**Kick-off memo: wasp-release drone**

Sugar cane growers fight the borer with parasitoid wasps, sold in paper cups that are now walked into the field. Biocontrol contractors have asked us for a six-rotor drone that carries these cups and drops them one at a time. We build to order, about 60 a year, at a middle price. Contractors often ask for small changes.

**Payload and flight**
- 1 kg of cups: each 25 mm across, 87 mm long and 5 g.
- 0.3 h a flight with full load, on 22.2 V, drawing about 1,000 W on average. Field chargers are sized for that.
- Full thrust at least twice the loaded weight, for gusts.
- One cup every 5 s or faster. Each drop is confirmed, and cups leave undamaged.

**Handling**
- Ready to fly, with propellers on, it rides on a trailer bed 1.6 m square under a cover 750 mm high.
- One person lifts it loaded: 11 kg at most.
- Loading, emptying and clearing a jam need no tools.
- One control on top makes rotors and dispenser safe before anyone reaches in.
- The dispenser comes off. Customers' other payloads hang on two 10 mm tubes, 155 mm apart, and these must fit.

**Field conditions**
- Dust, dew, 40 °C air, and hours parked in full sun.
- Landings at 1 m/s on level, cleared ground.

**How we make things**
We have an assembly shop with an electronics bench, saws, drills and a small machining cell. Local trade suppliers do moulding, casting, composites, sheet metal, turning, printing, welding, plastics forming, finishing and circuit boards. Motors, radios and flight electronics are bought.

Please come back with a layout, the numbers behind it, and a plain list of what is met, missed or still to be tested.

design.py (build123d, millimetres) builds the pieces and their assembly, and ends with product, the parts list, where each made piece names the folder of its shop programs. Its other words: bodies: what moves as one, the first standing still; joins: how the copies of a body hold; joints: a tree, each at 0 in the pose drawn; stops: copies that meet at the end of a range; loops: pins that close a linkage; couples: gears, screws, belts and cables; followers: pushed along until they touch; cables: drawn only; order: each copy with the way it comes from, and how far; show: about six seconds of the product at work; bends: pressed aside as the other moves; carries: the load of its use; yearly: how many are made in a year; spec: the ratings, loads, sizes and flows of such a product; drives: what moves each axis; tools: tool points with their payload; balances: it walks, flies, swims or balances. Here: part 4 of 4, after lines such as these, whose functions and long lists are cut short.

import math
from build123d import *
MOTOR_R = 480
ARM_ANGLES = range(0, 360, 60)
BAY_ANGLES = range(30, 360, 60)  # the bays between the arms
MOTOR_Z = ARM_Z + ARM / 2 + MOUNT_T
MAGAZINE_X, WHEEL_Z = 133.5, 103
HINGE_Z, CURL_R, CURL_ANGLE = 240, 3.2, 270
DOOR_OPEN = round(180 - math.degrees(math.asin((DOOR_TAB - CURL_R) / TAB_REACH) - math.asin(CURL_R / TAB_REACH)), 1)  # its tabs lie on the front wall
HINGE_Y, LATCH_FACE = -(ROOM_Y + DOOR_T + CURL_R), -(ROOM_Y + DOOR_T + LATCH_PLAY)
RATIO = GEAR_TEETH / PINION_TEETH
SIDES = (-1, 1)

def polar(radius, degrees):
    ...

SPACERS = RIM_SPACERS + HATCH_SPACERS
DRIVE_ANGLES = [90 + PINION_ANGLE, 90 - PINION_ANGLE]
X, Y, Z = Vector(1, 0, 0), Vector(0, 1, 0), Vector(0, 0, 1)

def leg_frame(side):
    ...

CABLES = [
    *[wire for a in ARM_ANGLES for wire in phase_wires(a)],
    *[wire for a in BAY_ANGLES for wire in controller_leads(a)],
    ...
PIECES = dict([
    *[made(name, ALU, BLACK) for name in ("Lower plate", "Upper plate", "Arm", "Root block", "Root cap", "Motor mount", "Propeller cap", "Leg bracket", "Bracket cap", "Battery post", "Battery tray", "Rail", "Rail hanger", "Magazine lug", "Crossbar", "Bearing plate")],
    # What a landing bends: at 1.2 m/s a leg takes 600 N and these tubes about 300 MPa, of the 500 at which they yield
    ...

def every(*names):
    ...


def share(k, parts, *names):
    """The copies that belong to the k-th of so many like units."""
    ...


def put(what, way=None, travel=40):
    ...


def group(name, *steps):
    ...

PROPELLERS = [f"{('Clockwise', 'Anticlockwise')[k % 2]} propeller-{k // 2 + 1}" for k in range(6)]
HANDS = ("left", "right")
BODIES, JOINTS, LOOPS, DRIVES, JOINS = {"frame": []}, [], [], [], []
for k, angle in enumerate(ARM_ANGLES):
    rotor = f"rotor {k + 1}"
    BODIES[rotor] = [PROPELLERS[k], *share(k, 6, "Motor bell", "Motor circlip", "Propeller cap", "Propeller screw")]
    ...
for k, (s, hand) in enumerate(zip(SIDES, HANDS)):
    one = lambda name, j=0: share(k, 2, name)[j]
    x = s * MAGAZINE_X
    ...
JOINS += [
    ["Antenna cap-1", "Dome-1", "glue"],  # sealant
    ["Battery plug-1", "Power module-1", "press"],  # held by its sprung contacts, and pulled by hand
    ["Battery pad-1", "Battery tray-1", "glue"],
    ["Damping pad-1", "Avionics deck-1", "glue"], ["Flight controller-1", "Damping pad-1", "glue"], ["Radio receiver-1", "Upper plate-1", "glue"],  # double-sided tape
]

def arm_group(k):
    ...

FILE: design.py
def leg_group(k):
    frame, mine = leg_frame(SIDES[k]), lambda *names: share(k, 2, *names)
    down, out = (frame * Pos(0, 0, -1)).position - frame.position, (frame * Pos(SIDES[k], 0, 0)).position - frame.position
    bolts, nuts, feet = mine("Leg bolt"), mine("Leg nut"), mine("Foot")
    return group(
        f"{HANDS[k]} leg", put(mine("Leg bracket")), put(mine("Leg"), down, 50), put(mine("Tee"), down, 50), put(mine("Skid"), Y, 150),
        put(bolts[:2], -Y), put(bolts[2:], out), put(nuts[:2], Y), put(nuts[2:], -out), put(feet[:1], Y), put(feet[1:], -Y), put(mine("Tube plug"), -Y), put(mine("Whip antenna"), Y),
        {"put": mine("Skid tie", "Leg tie"), "in_place": "tied"})


def inner_half(k):
    """The inner frame of a magazine, with all that is screwed to it."""
    out, hand, mine = X * SIDES[k], HANDS[k], lambda *names: share(k, 2, *names)
    return group(
        f"{hand} half", put(mine("Inner frame")), put(mine("Inner pane"), out), put(every("Spacer")[k * len(SPACERS):(k + 1) * len(SPACERS)], out), put(mine("Inner frame screw"), -out),
        group(f"{hand} front shroud", put(mine("Front shroud")), put(mine("Light barrier")[:1], -Y, 15), put(mine("Roller"), Z), put(mine("Roller wire"), out, 95)),
        put([f"@{hand} front shroud"], out, 100), put(mine("Rear shroud"), out, 100), put(mine("Light barrier")[1:], Y, 15),
        put(mine("Hall sensor"), -out), put(mine("Shroud screw")[:2], -out), put(mine("Magazine lug"), -out), put(mine("Lug screw"), out))


def sweeping(k):
    """The sweeper goes onto its spacer from outboard, and the link is hung on from inboard."""
    out, hand, mine = X * SIDES[k], HANDS[k], lambda *names: share(k, 2, *names)
    return [
        group(f"{hand} blade", put(mine("Sweeper")), put(mine("Sweeper insert"), -out, 10), put(mine("Sweeper blade"), out, 95), put(mine("Blade pin"), Y, 15)), put([f"@{hand} blade"], out, 100),
        put(mine("Link"), -out, 20), put(mine("Link screw"), -out, 20)]


def shafting(k):
    """The wheel's pin goes into the shaft on the bench; the other two, in line with it, are driven in the open under the deck."""
    out, hand, mine = X * SIDES[k], HANDS[k], lambda *names: share(k, 2, *names)
    return [
        put(mine("Gear"), Vector(0, *polar(-1, DRIVE_ANGLES[k])), 90), group(f"{hand} eccentric", put(mine("Eccentric")), put(mine("Magnet"), out, 10)),
        {"put": [f"@{hand} eccentric"], "path": [[-12 * SIDES[k], 0, 0], [0, 0, -70]]},
        group(f"{hand} shaft", put(mine("Wheel shaft")), put(mine("Shaft pin")[2:], -Z, 20)), put([f"@{hand} shaft"], out, 190), put(mine("Shaft pin")[:2], -Z, 60)]


def closing(k):
    """The wheel, the two cemented linings and the door, ajar, go in from outboard, and the outer frame shuts them in."""
    out, hand, mine = X * SIDES[k], HANDS[k], lambda *names: share(k, 2, *names)
    return [
        put(mine("Metering wheel"), out, 100),
        group(f"{hand} front lining", put(mine("Front wall")), put(mine("Front ramp"), Y)), put([f"@{hand} front lining"], out, 100),
        group(
            f"{hand} rear lining", put(mine("Roof")), put(mine("Latch block"), Z), put(mine("Latch block screw"), -Z), put(mine("Latch insert"), -Y), put(mine("Detent", "Detent ball"), Y),
            put(mine("Rear wall"), -Z), put(mine("Rear ramp"), -Y)),
        put([f"@{hand} rear lining"], out, 100), {**put(mine("Door"), out, 100), "turn": {"at": [0, HINGE_Y, WHEEL_Z + HINGE_Z], "axis": [1, 0, 0], "angle": 45}},
        put(mine("Turn button"), -Y), put(mine("Friction ring"), -Y), put(mine("Latch screw"), -Y), put(mine("Cup"), out, 100), put(mine("Cup load"), out, 100),
        put(mine("Outer frame"), out), put(mine("Outer frame screw"), out),
        group(f"{hand} bearing", put(mine("Bearing plate")), put(mine("Bearing outer ring", "Bearing inner ring"), out)), put([f"@{hand} bearing"], out),
        put(mine("Shroud screw")[2:], out), put(mine("Shaft clip"), -Z, 15), put([f"{hand.title()} hatch-1"], out), put(mine("Hatch screw"), out)]


ORDER = [
    *[arm_group(k) for k in range(6)],
    put(["Lower plate-1"]), put(["Harness socket-1"], -Z, 20), put(["Harness socket nut-1"], Z, 20), put(every("Battery post"), -Z), put(every("Post screw")[:4], Z), put(every("Speed controller"), Z), {"put": every("Cable tie"), "in_place": "tied"},
    *[put([f"@arm {k + 1}"], Z) for k in range(6)], put(every("Root block"), Z),
    group(
        "upper deck", put(["Upper plate-1"]), put(every("Module nut"), -Z, 10), put(every("Lead grommet"), Z, 10), put(every("Board sleeve"), Z), group("power board", put(["Distribution board-1"]), put(every("Rotor fuse"), Z)), put(["@power board"], Z), put(every("Board screw"), -Z), put(every("Spacer")[2 * len(SPACERS):], Z),
        put(["Power module-1", "Radio receiver-1"], Z), put(every("Module screw"), Z),
        put(every("Standoff"), Z), put(every("Standoff screw"), -Z), put(every("Rubber buffer"), Z), put(["Avionics deck-1"], Z, 60), put(every("Deck screw"), Z),
        put(["Damping pad-1"], Z, 60), put(["Flight controller-1"], Z, 60)),
    put(["@upper deck"], Z), put(every("Root cap"), Z), put(every("Clamp bolt", "Cross bolt"), Z, 50), put(every("Frame nut", "Rail hanger"), -Z, 20),
    *[put(share(k, 6, "Phase plug"), Vector(polar(1, a)), 15) for k, a in enumerate(BAY_ANGLES)],
    *[step for k in range(2) for step in (leg_group(k), put([f"@{HANDS[k]} leg"], -Z))], put(every("Bracket cap"), Z, 20), put(every("Bracket bolt"), Z), {"put": every("Arm tie"), "in_place": "tied"},
    group("tray", put(["Battery tray-1"]), put(["Battery pad-1"], Z), put(["Rangefinder-1"], -Z), put(every("Rangefinder screw"), -Z)), put(["@tray"], -Z), put(every("Post screw")[4:], -Z),
    group(
        "dispenser", inner_half(0), put(["@left half"]), put(every("Tie rod", "Crossbar"), X), put(share(0, 2, "Tie screw"), -X), inner_half(1), put(["@right half"], X), put(share(1, 2, "Tie screw"), X),
        *sweeping(0), *sweeping(1),
        group(
            "drive", put(["Drive base-1"]), put(["Plain bush-1"], -X, 10), put(["Plain bush-2"], X, 10),
            *[{"put": share(k, 2, "Gear motor gearbox", "Gear motor can", "Gear motor shaft"), "path": [[-13, 0, 0], [0, 0, 50]]} for k in range(2)],
            put(every("Gear motor screw"), X, 10), put(every("Pinion"), X, 15), *[put([f"Pinion set screw-{k + 1}"], Vector(0, *polar(1, DRIVE_ANGLES[k])), 15) for k in range(2)],
            put(["Dispenser board-1"], Z), put(every("Dispenser board screw"), Z)),
        {"put": ["@drive"], "path": [[8, 0, 0], [0, 0, -140]]}, put(every("Drive base screw"), -Z), *shafting(0), *shafting(1), *closing(0), *closing(1),
        # the harness is plugged in on its slack before the hood goes on
        group("hood", put(["Drive hood-1"]), put(["Cable gland-1"], Y, 15), put(["Gland nut-1"], -Y, 15)), {"put": ["@hood"], "path": [[0, 0, 50], [0, 240, 0]]}, put(every("Hood screw"), -Z)),
    put(["@dispenser"], -Z, 150), put(every("Rail"), -Y, 290), put(every("Rail screw"), -Z, 15), put(["Harness plug-1"], -Z, 20),
    *[put(share(k, 2, name), X * SIDES[k] * way, 20) for k in range(2) for name, way in (("Stay screw", 1), ("Stay nut", -1))],
    put(["Battery-1"], -Y, 220), {"put": every("Battery strap"), "in_place": "tied"}, put(["Battery plug-1"], -Y, 20),
    group(
        "dome", put(["Antenna cap-1"]), put(["Satellite receiver-1", "Data radio-1"], Z), put(every("Mast screw", "Radio screw"), -Z), put(["Arming button-1"], Z), put(["Arming button nut-1"], -Z), put(["Dome-1"], -Z)),
    # the dome's four leads are plugged in on their slack before it is lowered
    put(["@dome"], Z, 130), put(every("Dome screw"), Z), put(PROPELLERS, Z), put(every("Propeller cap"), Z), put(every("Propeller screw"), Z),
]

def running(turns):
    """All six rotors, neighbours against each other."""
    return {f"rotor {k + 1}": 360 * turns * (1 if k % 2 else -1) for k in range(6)}


product = {
    "name": "Six-rotor farm drone with twin cup dispensers",
    "yearly": 60,
    "pieces": PIECES,
    "bodies": BODIES,
    "joins": JOINS,
    "joints": JOINTS,
    "drives": DRIVES,
    "couples": [{"follows": f"{hand} pinion", "drive": f"{hand} wheel", "ratio": -RATIO, "between": share(k, 2, "Pinion", "Gear")} for k, hand in enumerate(HANDS)],
    "loops": LOOPS,
    "followers": [{"joint": f"{hand} detent", "between": share(k, 2, "Detent ball", "Turn button"), "toward": -1} for k, hand in enumerate(HANDS)],
    "bends": [share(k, 2, "Sweeper blade", "Cup load") for k in range(2)],
    "stops": [{"joint": f"{hand} door", "at": at, "between": share(k, 2, "Door", met)} for k, hand in enumerate(HANDS) for at, met in ((0, "Roof"), (DOOR_OPEN, "Front wall"))],
    "tools": [{"on": "Rail-1", "at": [0, 0, WHEEL_Z + 140], "payload_kg": 1}],  # the cups, which hang on both rails
    "balances": True,
    # Supply rails
    #   22.2 V from the pack, 45 A hovering and 162 A for seconds at the motors' peak: 8 AWG silicone leads, 180 A anti-spark plug (the isolator), 200 A power module, soldered to the distribution board.
    #   As on any multirotor no fuse lies in the leads that the rotors share; each speed controller limits its own current and has its own fuse.
    #   22.2 V, up to 27 A each: six 40 A blade fuses, XT30 sockets and 16 AWG leads, through grommets, to the 40 A speed controllers; three plugged 18 AWG phase wires through each arm to its motor.
    #   5 V, 3 A from the power module to the flight controller, which feeds the satellite disc, data radio, receiver and rangefinder through their signal leads.
    #   22.2 V, fused 2 A: through the arming button's second pole, the M8 socket in the lower plate and the harness to the dispenser board. Two converters give 12 V, 1 A each for a bridge
    #   and its gear motor (limited to 0.7 A), a third 5 V, 1 A for its processor, the two Hall sensors and the two light barriers.
    # Signals
    #   Each speed controller has a lead from the flight controller. The drop and fault signals pass through the distribution board into the harness.
    #   A drop is a quarter turn, from magnet to magnet; if the light barrier, pulsed at 38 kHz, sees no cup, the wheel steps again. A step that runs late is turned back and tried anew.
    #   The arming button, pressed only while the rotors stand, breaks the wheels' supply and holds the flight controller's motor outputs off; with the rotors turning the radio's motor cut stops them.
    #   There are no brakes.
    "cables": CABLES,
    "order": ORDER,
    "show": [
        {"move": {"left latch": 180}, "seconds": 0.4},
        {"move": {"left door": 120}, "seconds": 0.6},
        {"move": {"left door": 0}, "seconds": 0.5},
        {"move": {"left latch": 0, **running(1)}, "seconds": 0.6},
        {"move": {"left wheel": 90, **running(4)}, "seconds": 1, "steady": True},
        {"move": {"left cup": 68, **running(6)}, "seconds": 0.6, "steady": True},
        {"move": {"right wheel": 90, **running(9)}, "seconds": 1, "steady": True},
        {"move": {"right cup": 68, **running(11)}, "seconds": 0.6, "steady": True},
        {"move": running(14), "seconds": 1, "steady": True},
    ],
    "carries": [{"on": ["Front ramp-1", "Rear ramp-1", "Front ramp-2", "Rear ramp-2"], "newtons": 10}],
    "spec": {
        "grams": 8500,
        "volts": 22.2, "watts": 1000, "run_hours": 0.3,
        "loads": [{"on": f"Motor mount-{k + 1}", "newtons": 30, "way": [0, 0, 1], "at": [*polar(MOTOR_R, a), MOTOR_Z]} for k, a in enumerate(ARM_ANGLES[:2])],
    },
}
